Subject: grape harvester for our hire fleet

Dear design office,

We hire out vineyard machinery by the season. We want our own self-propelled grape harvester, one that drives astride the vine row and carries its crop. With our dealers we would take 300 a year. Hirers change every week, drive hard and clean with a hose. Each machine works about 400 hours in a vintage, and its wear parts should last five vintages.

Our rows are 2.0 m apart. The foliage reaches 0.25 m out from the wires and the posts are 1.7 m high. Fruit hangs from 0.65 to 1.4 m above the ground. The machine must pick at 4.5 km/h on the flat, take out leaves and stalks, and carry 3.2 t of grapes to trailers with sides 2.2 m high. Some blocks slope 25% across the rows, where the machine must stand level. Others slope 25% along them, and it must climb those full.

Between vineyards it drives at 20 km/h or more, under the legal height of 4.0 m. It should turn within an 11 m circle, measured over everything that sticks out. For our low loaders it may weigh 10 t empty and be 7 m long. The electrics must be 12 V, like the rest of our fleet.

The works cost should stay under 120,000 euros. You are steel fabricators. We know that your lathe takes nothing longer than 1,000 mm, and we won't pay for large press tools. Our dealers' workshops must be able to buy the usual wear parts over the counter.

Kind regards,
Fleet purchasing

# The design

**What the row leaves free**

A post 1.7 m high passes through the middle of the machine, so nothing may cross below that. I expect 9 t empty. With 3.2 t of grapes that makes 12.2 t, or 30 kN a wheel on average. I count twice that, 60 kN, in a rut.

Climbing 25% takes 12.2 t x 9.81 x 0.243 = 29 kN. Rolling on soil at 8% adds 9 kN, so the wheels must push with 38 kN.

**Two halves joined overhead**

The frame is two side structures, tied over the row by a front arch, a rear arch and a hinge beam. In a rut the front wheel gives 60 kN x 0.3 m, and a side force of 18 kN at the ground gives 18 x 2.725 m at full lift. Together that is 67 kN m at the arch. A 200 x 250 x 14 box in S355 has a modulus of 829 cm3, so it sees 81 MPa.

The cab stands at the left and the engine at the right. The engine behind the cab would add its 1.12 m bed to a length of 6.2 m, over the 7 m allowed.

The grapes could ride in one hopper above the picking head. That lifts 3.2 t by about 1.2 m and the whole machine's centre of gravity by 0.3 m, on side slopes. Two hoppers outside the frame win. Their floors rise over the rear tyres with about 160 mm to spare.

**Wheels without axles**

An axle would cut the row, so each wheel has its own radial-piston motor. Rated torques of 4,000 N m in front and 11,000 N m behind push with 2 x 4,000/0.6 + 2 x 11,000/0.7 = 44.8 kN.

At full displacement, 20 km/h would take 456 l/min. The 140 cm3 pump gives 308 at 2,200 rpm. Two-speed motors halve the need to 228 l/min.

**Standing level on a slope**

At 25% the rear track of 2.05 m needs 513 mm between left and right. All four wheels lift by 600 mm.

In front, a 110 x 15 tube slides in a turning sleeve. The wheel stands 315 mm outboard, so 30 kN bends the tube with 9.4 kN m: 100 MPa, and 200 in a rut. There the 18 kN side force acts 0.82 m below the bush and adds 156 MPa. That is too much for S355, so the tube is of S690, as the check below says. The key lies on the neutral axis and turns with the leg. At full stroke the tube still fills its 300 mm bush. The sleeve is 921 mm long, which fits the lathe.

Behind, trailing arms leave the space inboard free for the head. At 36 kN a wheel, an arm needs 36 x 1.53 = 55 kN m. Its 90 mm cylinder has a lever of 0.86 m or more over the whole travel, and gives over 110 kN m at 210 bar.

The front wheels steer by separate cylinders, up to 60 deg as the outer wheel of a turn and 90 deg as the inner one, because a tie rod would cross the row.

**Shaking without bruising**

Loose-ended beaters whip the canes. I use bowed polyamide rods, 30 mm thick and held at both ends, seven a side at 190 mm pitch. The right bank sits half a pitch higher. A crank with 38 mm throw drives 150 mm rockers through 14.7 deg each way at up to 600 rpm.

I estimate 1 kN m at each shaker shaft, still to be tested. That puts 1,000/0.15 = 6.7 kN in a connecting rod. A 6208 bearing rated at about 30 kN, at a mean load of 5 kN, lasts (30/5)^3 = 216 million turns, or 6,000 h.

**A floor that stands still**

Fixed sprung plates would scrape every trunk at 1.25 m/s and leak there. Two loops of soft baskets instead run rearward at ground speed, close round each trunk and lift the berries to the top. The sprocket moves 20 x 80 mm a turn, so 55 rpm gives 1.47 m/s, or 5.3 km/h.

The head hangs from two pins 2.4 m up and swings 2.5 deg each way. That moves the baskets by 88 mm, and the trunks centre them.

**Cleaning and tipping**

Belts carry the crop under suction fans to destemmers over each hopper. Four fans at 35 N m and 2,000 rpm take 29 kW. At 12 V that is 2,400 A, so oil drives them. Electricity moves only small things, such as the rod gap.

A full hopper needs 1,600 kg x 9.81 x 1.62 m = 25 kN m, and about 8 more for itself. The cylinder's lever is 0.52 m, so it pushes with 64 kN. An 80 mm bore gives 106 kN at 210 bar. The inner hinge takes an estimated 71 kN. One 40 x 25 bush would see 71 MPa, so two lugs share the load.

The hoppers are 3 mm stainless, tied across by bars. At 5 mm the pair would weigh about 270 kg more, a quarter of the margin under 10 t.

**Shafts longer than the lathe**

The basket drive shaft is 1,008 mm long, the idler shaft 1,128 mm and the shaker shafts 2,087 mm. All are h9 bright bar, sawn and chamfered. Such bar may be 0.074 mm small at 60 mm, too loose for pressed rings. Set-screw inserts therefore hold the 40 mm shafts. Adapter sleeves and slit, keyed rockers grip the 60 mm ones. The shaker shafts and the 1,040 mm gap bars also have bored ends, and on which machine these are made is still to be settled.

**Making 300 a year for the price**

The cost aim decides most processes. Frame and head are sawn tube and laser-cut plate, folded and welded. Stainless goes into the hoppers, risers and chutes, and the frame and head shell are painted S355. Hood and roof are thermoformed ASA, which needs no press tools. The tanks are rotomoulded. Only the basket repays an injection mould: 126 a machine are 37,800 a year.

Engine, pumps, motors, eight cylinders, chains, wheels, glass and seat are bought. So are 21 identical 40 mm flange bearings. Their SB208 inserts are standard, but the supplier must still confirm the low housing with 144 mm bolt centres.

**Hoses that follow the motion**

The front wheel hoses hang beside the sleeve and turn up in a loop that rolls with the lift. The rear ones pass to the arm at its pivot. Hopper hoses cross at the hinge. At 25 km/h a rear motor takes 100 l/min, about 6 m/s in DN19.

**Assembly and service**

The frame is welded first. Legs, arms, tanks and engine follow. The head is built aside with shaker and baskets, then hung on its two pins. Hoppers, cab, panels and wheels come last. A hatch in the hood opens to the filters and pumps, and nipples grease the legs, arms and hinges.

**Check against the brief**

The model doesn't yet have the lower head, the higher hopper rims, belts and chute, or the larger cooler asked for below. They hold up its release.

- **Rows:** met. The outermost low point is 1,505 mm from the middle, 245 mm from the next foliage. Hoses under the front arch are lowest over the row, at 1.93 m.
- **Fruit zone:** met on the flat, where both banks cover 0.55 to 1.62 m. Missed on a 25% side slope: standing level lifts the head 256 mm over the row, so the right bank starts at 0.81 m. Levelling only partly would leave the machine leaning, so the head's pins must come down by 0.81 - 0.65 = 0.16 m there. How the chute then reaches the belts has to be worked out.
- **Level at 25%:** met, with 600 mm of lift for 513.
- **Climb:** met by the motors, 44.8 kN for 38. The tyres need a grip of 38/(12.2 x 9.81 x 0.97) = 0.33, to be tested on wet soil.
- **Picking speed:** the baskets reach 5.3 km/h. Power is enough on paper and is to be tested: travel 12, shaker 28, fans 29 and an estimated 27 kW for the rest make 96 before losses. Oil drives lose about a quarter, which makes 96/0.75 = 128 kW. An engine of 121 kW would fall 7 short, so this one gives 149, at a higher price. At full rating the rest alone would take 62 kW, more than the 149 x 0.75 - 69 = 43 left for it, so its pressures or flows must be limited to fit. Cooling is missed: the cooler has no reserve at the harvest's load and must be larger, at a cost in mass and price. Its size and its room under the hood have to be worked out.
- **Cleaning:** to be tested.
- **Hosing down:** not shown. The controllers have sealed lids and cable glands, but plugs, lamps and bearings must be tested under the jet and shielded where water gets in.
- **Payload:** missed on slopes, and to be tested on the flat. Each hopper holds 1.4 m3 level with its front rim and about 1.7 m3 to its sloping rim, so 1.6 t must heap toward the rear. As a heap can spill on a slope, the front rims must rise until 1.6 t lie level, at about 1 t/m3 by 0.2/(2.85 x 0.675) = 0.1 m. That leaves only 20 mm under the belts, so belts and chute must rise too, and by how much has to be worked out.
- **Trailer:** met with the frame raised. The duct's tip then stays 2.7 m up. With the frame down it dips to 2.1 m.
- **Road speed:** met, as 20 km/h takes 228 of the pump's 308 l/min and 25 km/h takes 285.
- **Height and length:** met, 3.76 m to the beacon with the frame down, and 6.2 m.
- **Turning circle:** met, 9.5 m. Steering at standstill is to be tested, as the outer lock has only 3.5 kN m.
- **Mass:** 9 t is an estimate, to be weighed.
- **12 V:** not shown. The heavy drives are hydraulic, but the loads on battery and alternator have to be added up and all bought electrics ordered for 12 V.
- **Wear:** the rod bearings reach 6,000 h for 2,000. Baskets, chains and bushes are to be tested. A front leg left dry can stick when lowering the frame, so it needs daily grease. Hirers will forget that, so the controller stops all four lifts and the wheels as soon as one lift lags its set stroke by 30 mm. Over the front track of 1.95 m that is a lean of 0.9 deg. Behind, 30 mm of a cylinder's stroke move the wheel by up to 30 x 1.53/0.86 = 53 mm, or 1.5 deg over 2.05 m.
- **Wear parts over the counter:** partly missed. Bearing inserts and rod bearings are standard, but baskets, bow rods, rubber links and bronze bushes are made to our drawings, so dealers must stock them from us. Whether that will do is for the buyer to say.
- **Cost:** not costed. The parts list must be priced before release. Cut and folded steel, bright bar, bought units and sparing stainless serve it.

The front legs are the weakest spot. In the worst rut, load and side force together bend the tube to 357 MPa with the frame down and 472 at full lift, past the 355 at which S355 yields. Hirers won't always take ruts slowly with the frame low, and the cylinder leaves no room for a thicker wall. The tubes are therefore of S690, which leaves a margin of 690/472 = 1.46. At their feet 60 x 0.315 + 18 x 0.79 = 33 kN m still makes 352 MPa, too much for 40 mm plate of S355, so the knuckle tops are of S690 too. The welds between them gain no fatigue strength from S690, so their life has to be calculated and they have to be tested.

One more weakness: the gap actuators move the rod tails by 50 mm, but I estimate that the narrowest gap changes only from 85 to 105 mm. I have to ask the buyer what range the vines need; a wider one takes more actuator travel.

design.py (build123d, millimetres) builds the pieces and their assembly, and ends with product, the parts list, where each made piece names the folder of its shop programs. Part 1 of 9:

FILE: design.py
"""Self-propelled straddle grape harvester. x runs rearward from the front axle, y to the right, z up."""

from functools import cache
from math import asin, atan2, copysign, cos, degrees, hypot, pi, radians, sin, sqrt, tan

from build123d import *


X, Y, Z = Vector(1, 0, 0), Vector(0, 1, 0), Vector(0, 0, 1)
SIDES = ("left", "right")


def polar(radius, angle, centre=(0, 0)):
    return centre[0] + radius * cos(radians(angle)), centre[1] + radius * sin(radians(angle))


def circle_of(count, diameter, centre=(0, 0), start=0):
    return [polar(diameter / 2, start + k * 360 / count, centre) for k in range(count)]


def side_point(place, y=0):
    return Vector(place[0], y, place[1])


# Fasteners: across flats, head, nut body and lock nut heights; coarse pitches
HEXAGONS = {6: (10, 4, 5.2, 7), 8: (13, 5.3, 6.8, 9.2), 10: (16, 6.4, 8.4, 11.4), 12: (18, 7.5, 10.8, 14.4), 16: (24, 10, 14.8, 19.6), 20: (30, 12.5, 18, 24), 24: (36, 15, 21.5, 28.7)}
PITCHES = {4: 0.7, 6: 1, 8: 1.25, 10: 1.5, 12: 1.75, 16: 2, 20: 2.5, 24: 3}
PIN, ARM_PIN, STEER_PIN, PIN_THREAD, PIN_HEAD, PIN_WASHER, PIN_PLAY, END_PLAY, WELD_PLAY = 40, 90, 50, 24, 10, 5, 0.4, 0.2, 0.2
SHIM = 4  # a pack of 0 to 8 at each pivot of the head and the hoppers takes up the weldments' scatter
GREASE_THREAD, GREASE_SEAT, GREASE_WAY, GREASE_OUTLET = 8, 12, 6, 4

# Wheels: 420/70R24 on W13 x 24 in front, 480/70R28 on W15 x 28 at the rear
WHEELBASE, LIFT = 2930, 600
FRONT_RADIUS, FRONT_WIDTH, FRONT_RIM, FRONT_Y, FRONT_LUGS = 600, 420, 610, 975, 19
REAR_RADIUS, REAR_WIDTH, REAR_RIM, REAR_Y, REAR_LUGS = 700, 480, 711, 1025, 20
FRONT_HUB, REAR_HUB = (0, FRONT_RADIUS), (WHEELBASE, REAR_RADIUS)
FRONT_STUDS, REAR_STUDS = circle_of(6, 205, start=90), circle_of(10, 225, start=90)
FRONT_MOTOR_Y, REAR_MOTOR_Y, FRONT_DISC_Y, REAR_DISC_Y, DISC, SPIGOT = 770, 765, 1080, 1060, 12, 160
FRONT_MOTOR_BOLTS, REAR_MOTOR_BOLTS = circle_of(8, 240, start=22.5), circle_of(10, 300)

# Frame
POST_X, POST_Y, POST_FOOT, ARCH_Z, ARCH = 750, 675, 1250, 2125, (200, 250, 14)
POST_FRONT, POST_BACK, ARCH_TOP = POST_X - ARCH[0] / 2, POST_X + ARCH[0] / 2, ARCH_Z + ARCH[1] / 2
BEAM_Y, BEAM_Z, BEAM = 710, 1550, (120, 200, 14)
BEAM_IN, BEAM_OUT, BEAM_TOP = BEAM_Y - BEAM[0] / 2, BEAM_Y + BEAM[0] / 2, BEAM_Z + BEAM[1] / 2
REAR_POST_X, REAR_ARCH_Z, REAR_ARCH = 3780, 2200, (200, 200, 12)
REAR_FRONT, REAR_BACK, REAR_UNDER = REAR_POST_X - 100, REAR_POST_X + 100, REAR_ARCH_Z - 100
HINGE_BEAM_AT, HINGE_BEAM_HALF, HINGE_BEAM, HORN = (4290, 2400), 1480, (150, 150, 10), (120, 140, 10)
CHEEK, LUG, LUG_BORE, BUSH_FLANGE = 12, 25, 50, 4
OUTRIGGER_LOW, CRADLE_LOW, CRADLE_TOP, CRADLE, BEARER = 1290, 1640, 1740, (80, 100, 5), (100, 100, 6)
CRADLE_XS, CRADLE_IN, SKIN_Y, BEARER_X = (-380, 480), 570, 1285, 730
MOUNTS, MOUNT_ACCESS = [(x, y) for x in CRADLE_XS for y in (650, 1150)], 38
DECK_Z, DECK = 1885, 8
PANEL_SCREWS = [(x, CRADLE_TOP - 50) for x in (-260, 150, 560)]
TANK_XS, TANK_Z, TANK_IN, TANK_OUT, TANK_HIGH, TRAY, TANK_BEARER = (960, 1500), 680, 850, 1290, 450, 4, (80, 80, 6)
FUEL_TANK, OIL_TANK, BATTERY_AT = (840, 2190), (1340, 1950), (1150, 1070)
UREA_X, TRAY_BOLTS, TRAY_LIP, TANK_PLAY = 2070, [(0, -170), (0, 170)], 70, 0.5
TANK_ROUND, TANK_WALL, FILLER, SUCTION, FILLER_XS, SUCTION_Y = 40, 6, 60, 30, (1210, 1430), -130
OIL_SUCTION, DIP, TRAY_RAIL, TRAY_RAIL_Y = 70, TANK_HIGH - 35, (50, 50, 4), 110
SENSOR_Y, TILT_SENSOR_AT = 1000, (POST_X - 40, 0)
LASHING_EYE, LASHING_Z = 25, OUTRIGGER_LOW + CHEEK + BEARER[1] / 2
STRAP_BOLTS = (TANK_IN - 28, TANK_OUT + 28)
BUFFER_X, REST_X = 2400, 1500
VALVE_AT, VALVE_BOLTS = (POST_X, 340), [(u, v) for u in (-60, 60) for v in (-170, 170)]
TAIL_LAMP_Z = 1740

# Front legs
LEG_Y, LEG_D, LEG_WALL, LEG_FOOT, LEG_LENGTH, KEY = 660, 110, 15, 790, 950, (20, 12, 40, 920)
SLEEVE_FOOT, SLEEVE_TOP, SLEEVE_D, JOURNAL_D, SLEEVE_BORE = 830, 1751, 185, 170, 130
GUIDE_FOOT, GUIDE_TOP, GUIDE_D, GUIDE_SEAT, GUIDE_FLANGE = 1260, 1740, 220, 190, 10
LEG_BUSH_SCREWS, LEVER_BOLTS = circle_of(6, 158, start=30), circle_of(8, 150, start=22.5)
# Dowels, reamed in at assembly, carry the steering torque from the lever into the sleeve and on into the keyed bush.
DOWEL, DOWEL_LONG, DOWEL_HOLE, LEG_BUSH_DOWELS, LEVER_DOWELS = 12, 32, 25, circle_of(6, 158), circle_of(4, 150, start=45)
LEVER, LEVER_RADIUS, LEVER_ANGLE, STEER_Z, STEER_ANCHOR = 40, 220, 130, 1835, (BEARER_X, 1080)
LEVER_PIN = polar(LEVER_RADIUS, LEVER_ANGLE, (0, LEG_Y))
STEER_LINE, STEER_SHORTEST, STEER_STROKE = Vector(*LEVER_PIN) - Vector(*STEER_ANCHOR), 626, 430
STEER_PIN_TOP, KNUCKLE, KNUCKLE_HALF = STEER_Z + 30 + END_PLAY / 2, 40, 160
LEVER_BOSS, ANCHOR_CHEEK_Z, ANCHOR_CHEEK, ANCHOR_LEG_Y = 40, 1878, 10, 1180
BANJO, BANJO_STUB, OIL_WAY, LEG_SENSOR_Y = 22, 50, 10, 28
LEG_WIPER, LEG_WIPER_D, LEG_WIPER_TIGHT, SLEEVE_NIPPLE_Z, GUIDE_NIPPLE_Z = 4, 138, 0.3, 1145, 1500

# Rear arms
ARM_PIVOT, ARM_PLATE, ARM_HALF, ARM_BOSS, ARM_SEAT = (1400, 780), 15, 55, 150, 105
ARM_WASHER, FRONT_WEB, REAR_WEB = 10, [(1625, BEAM_Z - BEAM[1] / 2), (1235, 850), (1235, 600)], (1660, 970)
RAM_TOP, RAM_FOOT = (2050, 1390), (2560, 960)
RAM_LINE = side_point(RAM_FOOT) - side_point(RAM_TOP)
ARM_LENGTH = hypot(WHEELBASE - ARM_PIVOT[0], ARM_PIVOT[1] - REAR_RADIUS)
FORK_GRIP = BEAM[0] + 2 * CHEEK + END_PLAY

# Picking head
HEAD_Y, HEAD_SHEET, SWING_Z, SWING, YOKE = 520, 4, 2400, 2.5, 12
HEAD_IN = HEAD_Y - HEAD_SHEET
HEAD_FRONT, HEAD_BACK = POST_BACK + LUG + BUSH_FLANGE + SHIM + YOKE, REAR_FRONT - LUG - BUSH_FLANGE - SHIM - YOKE
BUFFER = BEAM_IN - HEAD_Y / cos(radians(SWING)) - (SWING_Z - BEAM_Z + 20) * tan(radians(SWING))
KNEE_Z, SLANT, HEAD_TOP, HEAD_RAIL, HEAD_RAIL_ZS, HEAD_POST, HEAD_POST_XS = 1000, 18, 2860, (60, 60, 4), (1950, 2400), (60, 40, 3), (940, 2300, 3590)
DOWN_SLANT, INWARD = Vector(0, -sin(radians(SLANT)), -cos(radians(SLANT))), Vector(0, -cos(radians(SLANT)), sin(radians(SLANT)))
HEAD_HOSE_HOLE, GROMMET = (3020, 2200), 70
DN10, DN12, DN16, DN19, DN25 = 17, 21, 25, 29, 37  # outside diameters of ISO 18752 hoses, by their bores
LOW_DECK, MOTOR_DECK, HIGH_DECK, DECK_PLATE, DECK_XS = 2040, 2215, 2330, 15, (1290, 1860)
HEAD_KNEE, SKID_DOWN, HEAD_RIB = 644, 830, 45

# Basket loops: 63 baskets on a chain of 126 links
BASKETS, CHAIN_PITCH, CHAIN_HALF, CHAIN_HIGH, ROLLER, TEETH, TOOTH = 63, 80, 14, 30, 22, 20, 12
GUIDE_TUBE, GUIDE_WALL, TONGUE, CHAIN_PLAY = 48, 2.5, (14, 8), 0.3
TONGUE_INSET = (ROLLER + TONGUE[1]) / 2 + CHAIN_PLAY
GUIDE_INSET = TONGUE_INSET + (TONGUE[1] + GUIDE_TUBE) / 2
CHAIN_Y, LOOP_FRONT, LOOP_BACK, LOOP_SLANT, LOOP_KNEE, LOOP_CORNER, LOOP_SWERVE = HEAD_IN - GUIDE_TUBE / 2, 1060, 3470, 735, 2500, 250, 2400
SPROCKET_R = CHAIN_PITCH / 2 / sin(pi / TEETH)
DRIVE_AT, IDLER_AT, SPROCKET, GUARD_R, WHEEL_PLATE = (LOOP_BACK - SPROCKET_R, 3050), (1950, 3050), 15, 420, 8
BASKET_LONG, BASKET_WIDE, BASKET_DEEP, BASKET_RIM, BASKET_WALL, BASKET_CLIP = 245, 140, 125, 12, 3, 3
# Each basket has a thin lip all round its mouth, and is tilted so that the lips lie on each other like scales.
LIP_LONG, LIP_WIDE, LIP, BASKET_TILT, BASKET_TAPER, CLIP_WIDE, CLIP_SUNK = 263, 162, 1.5, 0.7, 0.06, 60, 3
SHELF, SHELF_XS, SHELF_Z = (100, 5, 55), range(1395, 3136, 290), 1900
# The riser shuts the baskets' mouths from the lower rear bend up to the chute.
RISER_INSET, RISER, RISER_EDGES, RISER_FOOT, RISER_EASE, RISER_STAY_ZS = 13.3, 2, (15.5, 290), 190, 10, (1450, 2050, 2700)
RISER_X, RISER_TOP = LOOP_BACK - RISER_INSET, DRIVE_AT[1] + SPROCKET_R - RISER_INSET
CHUTE_XS, CHUTE_RIDGE, CHUTE_LIP = (2400, 2780), 3307, (775, 2895)
HUB, HUB_LONG, HUB_Y, HUB_KEY, HUB_SCREWS, LOOP_MOTOR_REACH = 70, 130, 510, (12, 8, 56), (45, 98), 82

# Shafts in flange bearings, orbital motors with SAE A flanges and 25 mm cross-pinned shafts
SHAFT, MOTOR_SHAFT, CROSS_PIN, BEARING_BOLTS, MOTOR_BOLTS, BEARING_HIGH = 40, 25, 8, 144, 106, 36
SHAFT_GAP, SHAFT_OUT, CROSS_PIN_AT, MOTOR_REACH = 6, 36, 18, 50
# The shafts are bright bar, h9. Each SB208 insert slips on and is locked by its two set screws, which stand clear of the housing's boss.
INSERT_D, INSERT_WIDE, SLIP_PLAY, LEAD_IN, BOSS_HIGH = 54, 34, 0.02, 0.5, 23
INSERT_SCREW, INSERT_PITCH, INSERT_SCREW_Z, INSERT_SCREW_ANGLES = 8, 1, BEARING_HIGH - 8, (30, 150)
# Every idler's bearings slide in slots and are pushed out by jack screws, one on each side, which also track the belts.
BELT_TAKE_UP, CHAIN_TAKE_UP, JACK_LUG, JACK_HIGH, JACK_SCREW, BEARING_BOSS = 12, 25, 87, 20, 80, 94

# Shaker
SHAKER_AT, SHAKER_D, SHAKER_FOOT, SHAKER_TOP, SHAKER_BOLTS = (1400, 260), 60, 430, 2517, circle_of(4, 202, start=45)
RODS, ROD_D, ROD_LOW, ROD_STEP, ROD_ANGLE, TAIL_ANGLE, ROD_BOW = 7, 30, 470, 190, 24, 7, 1000
ROD_ROOT, ROD_RUN, ROD_TAIL, HOLDER, HOLDER_D = SHAKER_D / 2 + 15, 500, 1020, 110, 44
ROD_START = polar(ROD_ROOT + 5, -ROD_ANGLE, SHAKER_AT)
ROD_BELLY = polar(ROD_RUN, -ROD_ANGLE, ROD_START)
ROD_END = polar(ROD_TAIL, TAIL_ANGLE, ROD_BELLY)
ROD_ZS = [[ROD_LOW + ROD_STEP * (k + shift) for k in range(RODS)] for shift in (0, 0.5)]
LINK, LINK_THICK, LINK_SET, GAP_POST, GAP_TRAVEL = 110, 24, 30, (60, 60, 5), 25
TAIL = Location((*ROD_END, 0), (0, 0, TAIL_ANGLE))
ROD_PIN_AT = polar(-LINK_SET, TAIL_ANGLE, ROD_END)
GAP_POST_AT = tuple((TAIL * Pos(-LINK_SET - (LINK_THICK + GAP_POST[0]) / 2, LINK, 0)).position)[:2]
GAP_BARS, GAP_BAR, GAP_ZS = (2090, 2560), 50, (2200, 2310)
LINK_HIGH, LINK_NOSE, LINK_THROAT, LINK_PLAY, LINK_PIN, LINK_PIN_HOLE, ROD_HOLE = 60, 18, 50, 1, 10, 9.6, 10.2
LINK_PIN_THREAD, LINK_PIN_WASHER, LINK_SLEEVE, LINK_SLEEVE_LONG, LINK_WASHER = 13, 1.6, 16, LINK_THICK - 1, 2.5
ROCKER, ROCKER_THICK, THROW, CRANK_PIN, ROCKER_PIN, CON_ROD = 150, 30, 38, 40, 25, 20
# The shaker shafts are bright bar, h9. Their 22213K bearings grip by H2313 adapter sleeves, and each rocker by its slit hub.
TAPER_BORE, TAPER, TAPER_ZS, ADAPTER_LONG, ADAPTER_PITCH, ADAPTER_NUT, ADAPTER_NUT_D, TAB_WASHER = 65, 1 / 12, (11, 49), 65, 2, 12, 85, 1.5
ROCKER_TAIL, ROCKER_KNEE, ROCKER_HALF, PINCH_X, PINCH_HOLE, SLIT = 76, 20, 62, -52, 17.5, 3
ROD_BEARING, ROD_BEARING_WIDE, ROD_SPACER, COLLAR_D, CRANK_COLLAR, ROCKER_COLLAR = 80, 18, 6, 52, 12, 6  # 6208
CRANK_DISC, CRANK_DISC_D, CRANK_DISC_BOLTS, CRANK_BORE, CRANK_SCREW, SHAKER_MOTOR_REACH = 30, 190, circle_of(6, 150, start=30), 32, 70, 100
FOOT_PLATE_XS, FOOT_JOURNAL, FOOT_SPIGOT = (1310, 1490), 50, 25
CRANK_AT, FLYWHEEL_Z, FLYWHEEL, FLYWHEEL_D = (SHAKER_AT[0] + ROCKER, 0), 2405, 50, 380
CRANK_PIN_AT, CRANK_TOP, CRANK_FOOT = (CRANK_AT[0] + THROW, 0), FLYWHEEL_Z + FLYWHEEL + CRANK_DISC, MOTOR_DECK + DECK_PLATE + 2
CRANK_LONG = FLYWHEEL_Z + FLYWHEEL - 1 - CRANK_FOOT
CRANK_KEY, CRANK_CORE = (CRANK_LONG - 47, CRANK_LONG - 2), 28
CON_ROD_LENGTH = hypot(THROW, SHAKER_AT[1])
CON_ROD_ZS = (CRANK_TOP + CRANK_COLLAR, CRANK_TOP + CRANK_COLLAR + ROD_BEARING_WIDE + ROD_SPACER)
ROCKER_ZS = [z - ROCKER_COLLAR - ROCKER_THICK for z in CON_ROD_ZS]

# Lower fans, entry and top of the head
LOW_FAN_AT, LOW_FAN_R, LOW_FAN_WIDE, LOW_BLADE_HIGH, FAN_COVER, FAN_HUB_GAP, FAN_DISC_AT = (3000, 1225), 190, 80, 40, 6, 8, 34
FAN_STUDS = [(LOW_FAN_AT[0] + u, LOW_FAN_AT[1] + v) for u, v in ((22, LOW_FAN_R + 12), (10, -LOW_FAN_R - 2), (400, 52))]
ENTRY_ZS, ENTRY_FRONT, ENTRY_X, CURTAIN_SCREWS = (700, 1894), 858, 915, [(180, z) for z in (780, 1150, 1520)]
COWL_Z, COWL_HALF, HEAD_VALVE_X, HEAD_BOX_X = 2900, 205, 1560, 2050
RAIL_TIE_XS = (1650, 2450, 2700, 3400)
TOP_RAIL_Y, TOP_RAIL_Z, TOP_RAIL_XS, TOP_RAIL_D = HEAD_Y + 30, 3640, (1480, 3480), 32
CARRIAGE, CARRIAGE_END, GAP_SEAT, ACTUATOR_FOOT, LOW_IMPELLER = (80, 80, 5), 50, 58, 45, 320
GAP_PLATE_X, FLYWHEEL_BORE, ROCKER_BORE, ROCKER_KEY = GAP_POST_AT[0] + ACTUATOR_FOOT, SHAKER_D - 0.05, SHAKER_D + SLIP_PLAY, (SHAKER_TOP - SHAKER_FOOT - 60, SHAKER_TOP - SHAKER_FOOT - 4)

HOPPER_PIVOT, TIP, TIP_RANGE, TIP_FOOT, TIP_EYE, TIP_Y, TIP_FORK = (4420, 2680), 62, 90, (2850, 1720), (3720, 2680), 731, 78
TIPPED = Pos(side_point(HOPPER_PIVOT)) * Rot(0, TIP, 0) * Pos(-side_point(HOPPER_PIVOT))
TIP_LINES = [side_point(TIP_EYE) - side_point(TIP_FOOT), (TIPPED * Pos(side_point(TIP_EYE))).position - side_point(TIP_FOOT)]
HOPPER_IN, SUMP_IN, HOPPER_OUT, HOPPER_SHEET, LEDGE_ZS = 805, 920, 1480, 3, (1870, 2010)
HOPPER_LINE = [(1290, 2380), (1390, LEDGE_ZS[0]), (1640, 1165), (2020, 1190), (2550, 1515), (3680, 1680), (4330, 2740)]
HOPPER_SKIN, HOPPER_BACK = HOPPER_OUT + HOPPER_SHEET, HOPPER_IN - HOPPER_SHEET
RIM_SLOPE, REST_Z = 6, 1720
HINGE_PLATE_BOLTS = [(2960, 2120), (3200, 2090), (3200, 2165), (3480, 2120), (3760, 2110), (3760, 2215), (3950, 2300), (4130, 2500)]
TIE_BARS, TIE_BAR = [(1750, 2200), (2600, 2290), (3250, 2350), (3980, 2760)], 30
DUCT_POST_AT, DUCT_STAY_AT = (2950, 2325), (4150, 2790)
SIGHT_AT, SIGHT, SIGHT_WINDOW = (3410, 2320), (96, 144, 4), (50, 90)
SIGHT_SCREWS = [(SIGHT_AT[0], SIGHT_AT[1] + v) for v in (-59, 59)]
TIP_BEAM, HOPPER_FOOT = (120, 44, 46, 6), (80, 80, 5)
FORK_GAP, HINGE_PLAY = LUG + BUSH_FLANGE + 2, 1  # a bush passes between the two lugs

# Cleaning belts and destemmers
UNIT_IN, BELT_OUT, MESH_OUT, UNIT_PLATE, ROLLER_D, ROLLER_WALL, BELT, BELT_OVERHANG = 850, 1435, 1260, 5, 114, 3, 3, 20
BELT_ROLLERS, MESH_AT, MESH_SLOPE, MESH_LENGTH = [(1480, 2560), (2800, 2700)], (2930, 2560), 22, 1400
MESH_ROLLERS = [MESH_AT, polar(MESH_LENGTH, MESH_SLOPE, MESH_AT)]
ROTOR_RUNS, ROTOR_RISE, ROTOR_D, STARS, MESH_TOP = (700, 1090), 205, 270, 5, 370
ROTORS = [polar(ROTOR_RISE, MESH_SLOPE + 90, polar(run, MESH_SLOPE, MESH_AT)) for run in ROTOR_RUNS]
GUARD_RUN, GUARD_BOLT = 450, 92
APRON, APRON_XS, FUNNEL_X, FUNNEL = [(HOPPER_BACK, 2840), (895, 2800), (900, 2775)], (2380, 2800), 2330, (470, 100)

# Upper fans and ducts
FAN_AT, FAN_R, FAN_ZS, DUCT_SHEET, DUCT_IN, DUCT_X, IMPELLER, LID = (2230, 1140), 350, (3150, 3360), 2, 1300, 2600, 620, 6
DUCT_OUT, LID_Z = FAN_AT[1] + FAN_R, FAN_ZS[1] + 5
LID_BOLTS, CAP_BOLTS, CAP_SHEET, CAP_VENT = circle_of(6, 664, start=30), circle_of(3, 440, start=90), 1.5, 40
DUCT_TOP = [(DUCT_X, FAN_ZS[1]), (2790, 3520, 300), (3400, 3590, 3000), (4540, 3480, 60), (5000, 3240)]
DUCT_FLOOR = [(DUCT_X, FAN_ZS[0]), (3000, FAN_ZS[0], 600), (4640, 2935)]
PORTAL_BOLTS, SKIRT_BOLTS = [(1880, 2690), (2660, 2770)], [(1895, 2870), (2645, 2870)]
INNER_PORTAL_BOLTS, FAN_BLADE_HIGH, FAN_EYE = [PORTAL_BOLTS[0], (2300, 2725)], 160, 420

# Cab
CAB_FLOOR, CAB_TOP, ROOF_PLATE, GLASS = DECK_Z + DECK, 3385, 5, 5
CAB_WALLS = {"left": (-1278, -1390), "right": (-488, -110)}
PILLARS = {"front": (-400, -665, 70), "door": (330, 390, 100), "rear": (560, 610, 70)}
PILLAR, PILLAR_WALL, DOOR_GAP, DOOR_FRAME, DOOR_HINGE_OUT, DOOR_HINGES = 50, 3, 2, 5, 14, (300, 1200)
HANDLE_SCREWS = [(0, -66), (0, 66)]
DOOR_HINGE_BACK, BEAD, STEP_XS, STEP_Z, STEP_OUT, GRAB_RAIL = 16, 5, (-150, 685), 1850, -1475, (25, 250, 1150)
ROOF_HATCHES, LINER, LINER_SCREWS = [(-680, -300, -1200, -300), (80, 360, -1200, -300)], 5, [(x, y) for x in (-700, -70, 440) for y in (-1275, -225)]
SEAT_AT, COLUMN_AT, CONSOLE_AT, COLUMN_LEAN = (200, -930), (-440, -930), (120, -600), 14
SEAT_BOLTS, COLUMN_BOLTS, CONSOLE_BOLTS = [(u, v) for u in (-170, 170) for v in (-150, 150)], [(0, -75), (0, 75)], [(-90, 0), (90, 0)]
CAB_CABLE_HOLE, CAB_HOSE_HOLE, ROOF_CABLE_HOLE, LAMP_HOLES = (396, -605), (-250, -930), (400, -290), [(0, 0), (28, 0)]
ROOF_AT, ROOF_PITCH, ROOF_XS, ROOF_HALF, ROOF_CORNER, ROOF_HIGH, ROOF_CROWN = (-190, -750, 3535), -2, (-945, 930), 750, 190, 160, 7000
ROOF, GLUE_LINE = Pos(ROOF_AT) * Rot(0, ROOF_PITCH, 0), 0.18
ROOF_CAP = ROOF * Pos(0, 0, GLUE_LINE)
SHELL, ROOF_LEAN, TRAY_LEAN, BEACON_AT, DOME_AT, DOME = 4, 22, 25, (-690, 330), (160, 0), 260
ROOF_LAMP_YS, ROOF_BOLTS = (-520, -385, 385, 520), [(x, y) for x in (-780, 520) for y in (-1230, -270)]

# Hood and cab skirt
SKIN, NOSE_X, HOOD_IN, HOOD_FOOT, HOOD_SEAM, HOOD_BACK, HOOD_EDGE = SKIN_Y + SHELL, -655, 520, 1400, -150, 1000, 75
HOOD_LINE = [(NOSE_X, HOOD_FOOT), (NOSE_X, 2200, 600), (-310, 2690, 350), (90, 2890, 500), (740, 2900, 150), (HOOD_BACK + 40, 2230)]
HOOD_DEEP, HOOD_SHOULDER, HOOD_LEAN, SKIRT_SEAM, SKIRT_ZS, SKIRT_IN = 450, 2300, 11, -320, (1430, DECK_Z - 2), (-590, -475)
HEADLAMP_AT, HEADLAMP_SCREWS = (1105, 1660), [(0, -70), (0, 60)]
NOSE_BRACKET_Y, NOSE_SCREWS, BOARD_SCREWS = 940, [(-45, 1460), (45, 1460)], [(-45, 1270), (45, 1270)]
DRAFT, SIDE_DRAFT = 3, 4
NOSE_TILT, SIDE_TILT, SKIRT_TILT = (0, 0, DRAFT), (-SIDE_DRAFT, 0, DRAFT), (0, 0, -DRAFT)
SCREEN_AT, HATCH, GRILLE_SLOTS, GRILLE_SLOT, GRILLE_PITCH = (520, 2030), (250, 150), 13, 20, 26
HATCH_SCREWS = [(SCREEN_AT[0] + u, SCREEN_AT[1] + v) for u in (-270, 270) for v in (-120, 120)]
MIRROR_FOOT, MIRROR_ARM = (-20, 2200), 22
VALANCE_XS, VALANCE_ZS, VALANCE, VALANCE_Y = (-400, 670), (1380, 1265), 3, SKIN_Y - 5

# Power unit
ENGINE_AT, CRANK_Z, ENGINE_BOLTS = (190, 940), 250, [(u, v) for u in (-260, 150) for v in (-275, 275)]
COOLER_AT, COOLER_BOLTS, EXHAUST_AT = (-400, 900), [(175, -180), (175, 180)], (300, 860)
OUTLET, OUTLET_BORE, OUTLET_FLOOR, OUTLET_DEEP, HOOD_NOTCH, HOOD_SLOT = 110, 80, 850, 50, 220, 140
STAY, STAY_XS, STAY_YS, STAY_TOP, HEAT_SHIELD = (50, 50, 4), (130, 560), (597, 1215), 2975, 2
CATALYST_BOLTS, CATALYST_LOW, CATALYST_TOP = [(x, y) for x in STAY_XS for y in (622, 1185)], STAY_TOP + HEAT_SHIELD - CAB_FLOOR - OUTLET_FLOOR, 420
OUTLET_AT = (EXHAUST_AT[0] - ENGINE_AT[0], EXHAUST_AT[1] - ENGINE_AT[1])
PUMP_BOLTS = circle_of(2, 181)  # SAE C two-bolt pad
AIR_INLET, AIR_CLEANER_AT, AIR_CLEANER, AIR_CLEANER_BOLTS = (110, 787), (460, 730), (260, 480), [(v, 560) for v in (-85, 85)]  # on the engine's rear face

# Ladder
LADDER_XS, LADDER_YS, LADDER_FOOT, TREADS, PLATFORM_Z = (705, 1130), (-1385, -1300), 440, 5, 1895

# Controllers
CARRIER_BOX_AT, BOX, BOX_WALL, BOX_FLOOR, BOX_FEET = (POST_X, -240), (176, 136, 48), 8, 8, [(u, v) for u in (-100, 100) for v in (-45, 45)]
BOX_SCREWS, BOARD, BOARD_POSTS, BOARD_Z = [(u, v) for u in (-81, 81) for v in (-61, 61)], (140, 100), [(u, v) for u in (-64, 64) for v in (-44, 44)], 14
BOX_GLANDS, GLAND_Z, BOX_EAR, BOX_CORNER = (-17, 17), 26, 110, 14
LID_SEAL, SEAL_GROOVE, SEAL_OUT = 2.5, (3, 1.7), 2.5  # cord, its groove, and its middle from the inner wall


# ---------------------------------------------------------------- features
def point(axis, at, u, v):
    """A point by its place along an axis and its two other coordinates, in the order x, y, z."""
    return Vector(*{"X": (at, u, v), "Y": (u, at, v), "Z": (u, v, at)}[axis])


def outline(corners):
    """A closed outline; a corner's third number is its radius."""
    edges, ends = [], []
    for before, corner, after in zip([corners[-1], *corners], corners, [*corners[1:], corners[0]]):
        at = Vector(*corner[:2])
        back, on = (Vector(*before[:2]) - at).normalized(), (Vector(*after[:2]) - at).normalized()
        radius, half = (*corner, 0)[2], radians(back.get_angle(on)) / 2
        ends.append((at + back * radius / tan(half), at + on * radius / tan(half)))
        if radius:
            edges.append(Edge.make_three_point_arc(ends[-1][0], at + (back + on).normalized() * radius * (1 / sin(half) - 1), ends[-1][1]))
    edges += [Edge.make_line(a[1], b[0]) for a, b in zip(ends, [*ends[1:], ends[0]]) if (a[1] - b[0]).length > 1e-6]
    return Face(Wire(edges))


def oblong(u0, u1, v0, v1, radius=0):
    return [(u0, v0, radius), (u1, v0, radius), (u1, v1, radius), (u0, v1, radius)]


def slab(axis, start, end, *outlines, mode=Mode.ADD):
    """Sketches outlines across an axis and extrudes them from start to end."""
    plane = Plane(point(axis, start, 0, 0), point(axis, 0, 1, 0), {"X": X, "Y": -Y, "Z": Z}[axis])
    with BuildSketch(plane) as sketch:
        add([outline(corners) for corners in outlines])
    extrude(sketch.sketch, abs(end - start), dir=point(axis, end - start, 0, 0).normalized(), mode=mode)


def window(axis, start, end, *outlines):
    slab(axis, start, end, *outlines, mode=Mode.SUBTRACT)


def rounds(axis, start, end, diameter, centres=((0, 0),), mode=Mode.ADD):
    """Sketches circles across an axis and extrudes them from start to end."""
    plane = Plane(point(axis, start, 0, 0), point(axis, 0, 1, 0), {"X": X, "Y": -Y, "Z": Z}[axis])
    with BuildSketch(plane) as sketch:
        with Locations(*centres):
            Circle(diameter / 2)
    extrude(sketch.sketch, abs(end - start), dir=point(axis, end - start, 0, 0).normalized(), mode=mode)


def holes(axis, start, end, diameter, centres=((0, 0),)):
    rounds(axis, start, end, diameter, centres, Mode.SUBTRACT)


def spun(profile, mode=Mode.ADD):
    """Revolves a profile of (radius, z) corners about z."""
    with BuildSketch(Plane.XZ) as sketch:
        add(outline(profile))
    revolve(sketch.sketch, Axis.Z, mode=mode)


def hexagon(flats, start, end, mode=Mode.ADD):
    slab("Z", start, end, circle_of(6, flats / cos(radians(30))), mode=mode)


def folded(facets, thick, grow, radius=None):
    """Sheet metal. The facets lie on one face of the sheet, which grows from the first of them along grow.
    Each further facet begins with the two corners of its bend; radius is inside, one for all bends or one for each."""
    facets = [[Vector(p) for p in facet] for facet in facets]
    radii = radius if isinstance(radius, list) else [radius or 1.5 * thick] * len(facets)
    winding = [sum((a.cross(b) for a, b in zip(f, [*f[1:], f[0]])), Vector()).normalized() for f in facets]
    normals, flats, folds = [winding[0] * copysign(1, winding[0].dot(Vector(grow)))], [list(f) for f in facets], []
    for child, inside in zip(range(1, len(facets)), radii):
        parent = next(k for k in range(child) if all(p in facets[k] for p in facets[child][:2]))
        i, j = (facets[parent].index(p) for p in facets[child][:2])
        along = (facets[child][1] - facets[child][0]).normalized()
        back, on = winding[parent].cross(along) * (1 if (j - i) % len(facets[parent]) == 1 else -1), winding[child].cross(along)
        angle, hinge = on.get_angle(-back), on.cross(back).normalized()
        reach = inside + thick if on.dot(normals[parent]) > 0 else -inside
        setback = abs(reach) * tan(radians(angle / 2))
        normals.append(normals[parent].rotate(Axis((0, 0, 0), hinge), angle))
        for k, inward, ends in ((parent, back, (i, j)), (child, on, (0, 1))):
            for end, other in (ends, ends[::-1]):
                side = facets[k][(2 * end - other) % len(facets[k])] - facets[k][end]
                flats[k][end] += side * (setback / side.dot(inward))
        folds.append((parent, child, i, j, along, hinge, angle, reach))
    parts = [Solid.extrude(Face(Wire.make_polygon(flat)), normal * thick) for flat, normal in zip(flats, normals)]
    for parent, child, i, j, along, hinge, angle, reach in folds:
        a, b, rise = flats[parent][i], flats[parent][j], normals[parent] * thick
        a, b = a + along * max((flats[child][0] - a).dot(along), 0), b + along * min((flats[child][1] - b).dot(along), 0)
        parts.append(Solid.revolve(Face(Wire.make_polygon([a, b, b + rise, a + rise])), angle, Axis(a + normals[parent] * reach, hinge)))
    add(parts[0].fuse(*parts[1:], tol=1e-4).clean())


def strip(axis, start, end, line, thick, radius=None):
    """A folded or rolled strip of one width. It grows to the left of its line; a corner's third number is its inside radius."""
    rungs = [(point(axis, start, *p[:2]), point(axis, end, *p[:2])) for p in line]
    grow = point(axis, 0, line[0][1] - line[1][1], line[1][0] - line[0][0])
    folded([[*a, *b[::-1]] for a, b in zip(rungs, rungs[1:])], thick, grow, [(*p, radius or 1.5 * thick)[2] for p in line[1:-1]])


def hollow_section(length, wide, high, wall, start=(0, 0), end=(0, 0)):
    """Rectangular tube along x from 0; start and end are the mitre and bevel of its two cuts."""
    spare = 2 * max(wide, high)
    slab("X", -spare, length + spare, oblong(-wide / 2, wide / 2, -high / 2, high / 2, 2 * wall))
    window("X", -spare, length + spare, oblong(wall - wide / 2, wide / 2 - wall, wall - high / 2, high / 2 - wall, wall))
    for at, (mitre, bevel), keep in ((0, start, Keep.TOP), (length, end, Keep.BOTTOM)):
        split(bisect_by=Plane((at, 0, 0), z_dir=(1, -tan(radians(mitre)), -tan(radians(bevel)))), keep=keep)


def bent_line(corners, radius):
    """The centre line of bent stock: straights between the corners, joined by arcs of one radius or of one each."""
    corners, edges = [Vector(p) for p in corners], []
    last = corners[0]
    for before, at, after, r in zip(corners, corners[1:], corners[2:], radius if isinstance(radius, list) else [radius] * len(corners)):
        back, on = (before - at).normalized(), (after - at).normalized()
        half = radians(back.get_angle(on)) / 2
        a, b = at + back * r / tan(half), at + on * r / tan(half)
        edges += [Edge.make_line(last, a), Edge.make_three_point_arc(a, at + (back + on).normalized() * r * (1 / sin(half) - 1), b)]
        last = b
    return [*edges, Edge.make_line(last, corners[-1])]


def bent(corners, radius, diameter, wall=0):
    """Sweeps a round rod or tube along its bent centre line."""
    path = Wire(bent_line(corners, radius))
    with BuildSketch(Plane(corners[0], z_dir=Vector(corners[1]) - Vector(corners[0]))) as sketch:
        Circle(diameter / 2)
        if wall:
            Circle(diameter / 2 - wall, mode=Mode.SUBTRACT)
    sweep(sketch.sketch, path)


def bent_bar(corners, radius, wide, high):
    """Sweeps a flat bar along its bent centre line. It starts upright, high along x and wide along y."""
    section, lengths = Pos(corners[0]) * outline(oblong(-high / 2, high / 2, -wide / 2, wide / 2)), []
    for edge in bent_line(corners, radius):
        if edge.geom_type == GeomType.LINE:
            run = edge.position_at(1) - edge.position_at(0)
            lengths.append(Solid.extrude(section, run))
            section = section.translate(run)
        else:
            axis, angle = Axis(edge.arc_center, edge.tangent_at(0).cross(edge.tangent_at(1))), degrees(edge.length / edge.radius)
            lengths.append(Solid.revolve(section, angle, axis))
            section = section.rotate(axis, angle)
    add(lengths[0].fuse(*lengths[1:], tol=1e-4).clean())


def slot(centre, angle, width, travel):
    """The outline of a slot that lets a bolt or shaft move by travel each way along an angle."""
    return [(*polar(v * width / 2, angle + 90, polar(u * (travel + width / 2), angle, centre)), width / 2) for u, v in ((-1, -1), (1, -1), (1, 1), (-1, 1))]


# ---------------------------------------------------------------- places
def at(origin, up=Z, ahead=None):
    """The place of a piece whose own z points up and whose own x points ahead."""
    return Location(Plane(origin, ahead or (Y if abs(Vector(up).normalized().X) > 0.999 else Y.cross(up) if abs(Vector(up).Y) < 1e-9 else X - Vector(up).normalized() * Vector(up).normalized().X), up))


def across(vector):
    return Vector(vector.X, -vector.Y, vector.Z)


def opposite(place):
    """The matching place on the other side of the machine, for a piece that is symmetric about its own xz plane."""
    plane = Plane(place)
    return Location(Plane(across(plane.origin), across(plane.x_dir), across(plane.z_dir)))


def both(*places):
    """Places on the right, with those on the left before them."""
    return [*map(opposite, places), *places]


def on_hoppers(*places):
    return [*map(opposite, places), *(TIPPED * place for place in places)]


def turned_over(axis, middle):
    """A flat piece of the right side, turned over about its middle plane to serve on the left."""
    return Pos(point(axis, 2 * middle, 0, 0)) * (Rot(180, 0, 0) if axis == "Z" else Rot(0, 0, 180))


def pattern(axis, level, centres, way=1):
    """Places for fasteners whose heads lie on a level and point along an axis."""
    return [at(point(axis, level, *centre), point(axis, way, 0, 0)) for centre in centres]


def cut_angles(place, normal):
    """Mitre and bevel of a cut through a tube at this place, for a cut face with this normal."""
    plane = Plane(place)
    return tuple(-degrees(atan2(normal.dot(way) / normal.dot(plane.x_dir), 1)) for way in (plane.y_dir, plane.z_dir))


def along(places, distance):
    return [place * Pos(0, 0, distance) for place in places]


def spots(places, centres, level=0):
    """A pattern of places on each of several places."""
    return [place * Pos(u, v, level) for place in places for u, v in centres]


def around(places, count):
    return [place * Rot(0, 0, k * 360 / count) for place in places for k in range(count)]


def on_side(centre, y, way=1, angle=0):
    """A place on an upright plane y whose own z points across the machine and whose x rises at an angle."""
    return at(side_point(centre, y), Y * way, side_point(polar(1, angle)))


def mirrored(piece):
    with BuildPart() as part:
        add(piece)
        mirror(about=Plane.XZ, mode=Mode.REPLACE)
    return part.part


def opening(place, corners, deep=10):
    """What a router takes out of a shell, from a place's own xy plane down."""
    return place * Solid.extrude(Pos(0, 0, 5) * outline(corners), Z * (-5 - deep))


# ---------------------------------------------------------------- standard parts and families
def shank(size, length):
    spun([(0, -length), (size / 2 - 0.6, -length), (size / 2, 0.6 - length), (size / 2, 0), (0, 0)])


def hex_bolt(size, length):
    flats, head = HEXAGONS[size][:2]
    with BuildPart() as part:
        hexagon(flats, 0, head)
        shank(size, length)
    return part.part


def grommet(wall):
    """A rubber ring whose groove sits tight in a wall from z = 0 up."""
    bore, seat, lip = GROMMET / 2 - 5, GROMMET / 2 + 0.2, GROMMET / 2 + 3
    with BuildPart() as part:
        spun([(bore + 1, -4), (lip - 2, -4), (lip, 0), (seat, 0), (seat, wall), (lip, wall), (lip - 2, wall + 4), (bore + 1, wall + 4), (bore, wall / 2)])
    return part.part


def make_panel_screw():
    """Its captive washer spreads the load on plastic."""
    with BuildPart() as part:
        spun([(0, 0), (12, 0), (12, 2), (7, 2), (7, 3.2), (3.2, 6.4), (0, 6.4)])
        shank(8, 14)
        hexagon(5, 3.6, 8, Mode.SUBTRACT)
    return part.part


def set_screw(size, length):
    with BuildPart() as part:
        spun([(0, 0), (size / 2, 0), (size / 2, 0.6 - length), (size / 2 - 0.6, -length), (0, -length)])
        hexagon(size / 2, -0.6 * size, 0, Mode.SUBTRACT)
    return part.part


def button_screw(size, length):
    with BuildPart() as part:
        spun([(0, 0), (0.875 * size, 0), (0.875 * size, 0.15 * size), (0.4 * size, 0.55 * size), (0, 0.55 * size)])
        shank(size, length)
        hexagon(0.625 * size, 0.2 * size, size, Mode.SUBTRACT)
    return part.part


def make_weld_nut():
    flats, _, high, _ = HEXAGONS[10]
    with BuildPart() as part:
        hexagon(flats, 0, high)
        rounds("Z", 0, 2, 22)
        holes("Z", 0, high, 10)
    return part.part


def lock_nut(size):
    flats, _, body, high = HEXAGONS[size]
    with BuildPart() as part:
        hexagon(flats, 0, body)
        rounds("Z", body, high, 0.9 * flats)
        holes("Z", 0, high, size)
    return part.part


def make_flange_nut():
    with BuildPart() as part:
        add(lock_nut(10))
        rounds("Z", 0, 2, 22)
        holes("Z", 0, 2, 10)
    return part.part


def make_rivet_nut():
    """Set in a shell from z = 0 inward, with its bulge behind the wall."""
    with BuildPart() as part:
        spun([(4, 0), (5.52, 0), (5.52, SHELL), (9, SHELL), (9, SHELL + 2), (5.5, SHELL + 2), (5.5, 12), (4, 12)])
    return part.part


def make_spring_pin():
    """As fitted, sprung against its hole. It shears at 41 kN, or 510 N m on a motor's shaft."""
    return ring(CROSS_PIN + 0.06, 4, 40)


def make_grease_nipple():
    with BuildPart() as part:
        hexagon(9, 0, 4)
        spun([(0, 4), (2.2, 4), (2.2, 7), (3.25, 9), (2, 11), (0, 11)])
        shank(8, 6)
    return part.part


def ring(outside, inside, length, start=0):
    with BuildPart() as part:
        rounds("Z", start, start + length, outside)
        if inside:
            holes("Z", start, start + length, inside)
    return part.part


def tapped(size, axis, start, end, centres):
    """The tapped holes of a bought unit."""
    return [{"male": False, "d": size, "pitch": PITCHES[size], "from": point(axis, start, *c), "to": point(axis, end, *c)} for c in centres]


def fine_thread(male, size, pitch, start, end):
    return {"male": male, "d": size, "pitch": pitch, "from": start, "to": end}


def stud(size, start, end):
    return [{"male": True, "d": size, "pitch": PITCHES[size], "from": [0, 0, start], "to": [0, 0, end]}]


def pivot_pin(diameter, grip, thread=PIN_THREAD):
    """A headed pin, f7, with a threaded end for a washer and a lock nut. Its head bears at z = 0."""
    r, t, head, tip = diameter / 2 - 0.02, thread / 2, diameter / 2 + 6, grip + 1.6 * thread
    with BuildPart() as part:
        spun([(0, -PIN_HEAD), (head - 1, -PIN_HEAD), (head, 1 - PIN_HEAD), (head, 0), (r, 0), (r, grip - 1), (r - 1, grip), (t - thread / 10, grip), (t - thread / 10, grip + 4), (t, grip + 4), (t, tip - 2), (t - 2, tip), (0, tip)])
    return part.part


def greased_pin(grip, *bushes):
    """A pivot pin with a grease way to the middle of each bush: to the first from its threaded end, to a second from its head."""
    with BuildPart() as part:
        add(pivot_pin(PIN, grip))
        for middle, (end, way) in zip(bushes, ((grip + 1.6 * PIN_THREAD, -1), (-PIN_HEAD, 1))):
            holes("Z", end, end + way * GREASE_SEAT, GREASE_THREAD)
            floor = middle + way * GREASE_OUTLET
            spun([(0, end), (GREASE_WAY / 2, end), (GREASE_WAY / 2, floor), (0, floor + way * 0.3 * GREASE_WAY)], Mode.SUBTRACT)
            holes("Y", -PIN, PIN, GREASE_OUTLET, [(0, middle)])
    return part.part


def make_short_pin():
    return greased_pin(SHORT_GRIP, SHORT_GRIP - LUG / 2)


def make_hinge_pin():
    return greased_pin(HINGE_GRIP, HINGE_GRIP - LUG / 2, LUG / 2)


def grease_threads(grip, head=False):
    tip = grip + 1.6 * PIN_THREAD
    return stud(PIN_THREAD, grip + 4, tip) + tapped(GREASE_THREAD, "Z", tip, tip - 9, [(0, 0)]) + tapped(GREASE_THREAD, "Z", -PIN_HEAD, 9 - PIN_HEAD, [(0, 0)] * head)

def flanged_bush(bore, outside, length, flange, thick, play=0.08, tight=0.05):
    """A bronze bush; its flange bears at z = 0 and it reaches up into its seat."""
    r, seat = (bore + play) / 2, (outside + tight) / 2
    with BuildPart() as part:
        spun([(r + 0.5, -thick), (flange / 2, -thick), (flange / 2, 0), (seat, 0), (seat, length - 1), (seat - 0.5, length), (r + 0.5, length), (r, length - 0.5), (r, 0.5 - thick)])
    return part.part


def tube_piece(length, section, start=(0, 0), end=(0, 0)):
    with BuildPart() as part:
        hollow_section(length, *section, start, end)
    return part.part


def side_plate(thick, corners, bores=(), windows=()):
    """A flat piece that stands along the machine, about y = 0; bores are (diameter, centres)."""
    with BuildPart() as part:
        slab("Y", -thick / 2, thick / 2, corners)
        for diameter, centres in bores:
            holes("Y", -thick, thick, diameter, centres)
        if windows:
            window("Y", -thick, thick, *windows)
    return part.part


def cylinder_barrel(bore, outside, rod, length, eye, neck=30, pin=PIN):
    """A hydraulic cylinder's barrel along z from its pin; eye is the span of the cross tube along x."""
    with BuildPart() as part:
        spun([(0, 25), (27, 25), (27, neck), (outside / 2, neck + 30), (outside / 2, length - 5), (outside / 2 - 5, length), (rod / 2 + 0.1, length), (rod / 2 + 0.1, length - 45), (bore / 2, length - 45), (bore / 2, neck + 40), (0, neck + 40)])
        rounds("X", *eye, pin + 32)
        holes("X", *eye, pin + 0.1)
    return part.part


def cylinder_rod(bore, rod, length, eye, pin=PIN):
    """Its piston and rod, which hang from the rod's pin."""
    with BuildPart() as part:
        spun([(0, -length), (bore / 2 - 0.1, -length), (bore / 2 - 0.1, 40 - length), (rod / 2, 40 - length), (rod / 2, -22), (0, -22)])
        rounds("X", *eye, pin + 32)
        holes("X", *eye, pin + 0.1)
    return part.part


# ---------------------------------------------------------------- frame
def make_front_post():
    return tube_piece(ARCH_Z - POST_FOOT, ARCH, end=(0, 45))


def make_front_arch():
    with BuildPart() as part:
        hollow_section(2 * POST_Y, *ARCH, (0, -45), (0, 45))
        holes("Z", 0, ARCH[1], 10, [(POST_Y + VALVE_AT[1] + v, u) for u, v in VALVE_BOLTS] + [(POST_Y + TILT_SENSOR_AT[1], POST_X - TILT_SENSOR_AT[0])])
        holes("Z", 0, ARCH[1], 6, [(POST_Y + CARRIER_BOX_AT[1] + u, -v) for u, v in BOX_FEET])
    return part.part


def make_side_beam():
    with BuildPart() as part:
        hollow_section(REAR_BACK - POST_BACK, *BEAM)
        holes("Y", -BEAM[0], BEAM[0], 12, [(BUFFER_X - POST_BACK, 0)])
        holes("Z", 0, BEAM[1], 12, [(REST_X - POST_BACK, 0)])
    return part.part


def make_rear_post():
    with BuildPart() as part:
        hollow_section(REAR_UNDER - BEAM_TOP, *BEAM)
        holes("Z", 0, BEAM[1], 10, [(TAIL_LAMP_Z - BEAM_TOP, 0)])
    return part.part


def make_rear_arch():
    with BuildPart() as part:
        hollow_section(2 * BEAM_OUT, *REAR_ARCH)
        holes("Y", -REAR_ARCH[0], 0, 10, [(BEAM_OUT, 0)])
    return part.part


def make_arch_brace():
    with BuildPart() as part:
        slab("X", -CHEEK / 2, CHEEK / 2, [(0, 0), (-330, 0), (-330, -30), (-30, -400), (0, -400)])
    return part.part


def make_horn():
    return tube_piece((HINGE_BEAM_AT[0] - REAR_BACK) * sqrt(2) - HINGE_BEAM[0] / 2, HORN, start=(0, 45))


def make_hinge_beam():
    return tube_piece(2 * HINGE_BEAM_HALF, HINGE_BEAM)


def make_hinge_lug():
    (x, z), corner = HOPPER_PIVOT, HINGE_BEAM[0] / sqrt(2)
    foot = [(HINGE_BEAM_AT[0] + 14, HINGE_BEAM_AT[1] + corner - 14), (HINGE_BEAM_AT[0] + corner - 14, HINGE_BEAM_AT[1] + 14)]
    return side_plate(LUG, [*foot, (x + 80, z + 55, 50), (x - 45, z + 55, 45)], [(LUG_BORE, [HOPPER_PIVOT])])


def make_swing_lug():
    with BuildPart() as part:
        slab("X", -LUG / 2, LUG / 2, [(-74, -290, 15), (74, -290, 15), (60, 55, 45), (-60, 55, 45)])
        holes("X", -LUG, LUG, LUG_BORE)
    return part.part


def make_lug_bush():
    return flanged_bush(PIN, LUG_BORE, LUG, 64, BUSH_FLANGE)


def make_hanger():
    corners = [(POST_BACK, BEAM_TOP - 30), (2220, BEAM_TOP - 30, 30), (2140, 1300, 70), (1780, 1300, 150), (1580, TANK_Z - 100, 40), (POST_BACK, TANK_Z - 100, 40)]
    return side_plate(CHEEK, corners, [(ARM_PIN + PIN_PLAY, [ARM_PIVOT]), (PIN + PIN_PLAY, [RAM_TOP])], [[(980, 800, 60), (1180, 800, 60), (1560, 1330, 50), (980, 1330, 60)]])


def make_front_hanger_web():
    """With the rear web it closes the two hangers to a box."""
    with BuildPart() as part:
        strip("Y", -BEAM[0] / 2, BEAM[0] / 2, FRONT_WEB, CHEEK)
    return part.part


def make_rear_hanger_web():
    x, low = REAR_WEB
    with BuildPart() as part:
        slab("X", x, x + CHEEK, oblong(-BEAM[0] / 2, BEAM[0] / 2, low, BEAM_Z - BEAM[1] / 2))
    return part.part


def tipping_lug(foot):
    x, z = TIP_FOOT
    return side_plate(CHEEK, [(x - 170, foot), (x + 130, foot), (x + 45, z + 48, 40), (x - 55, z + 48, 40)], [(PIN + PIN_PLAY, [TIP_FOOT])])


def make_inner_tipping_lug():
    return tipping_lug(BEAM_TOP)


def make_outer_tipping_lug():
    return tipping_lug(BEAM_Z - 30)
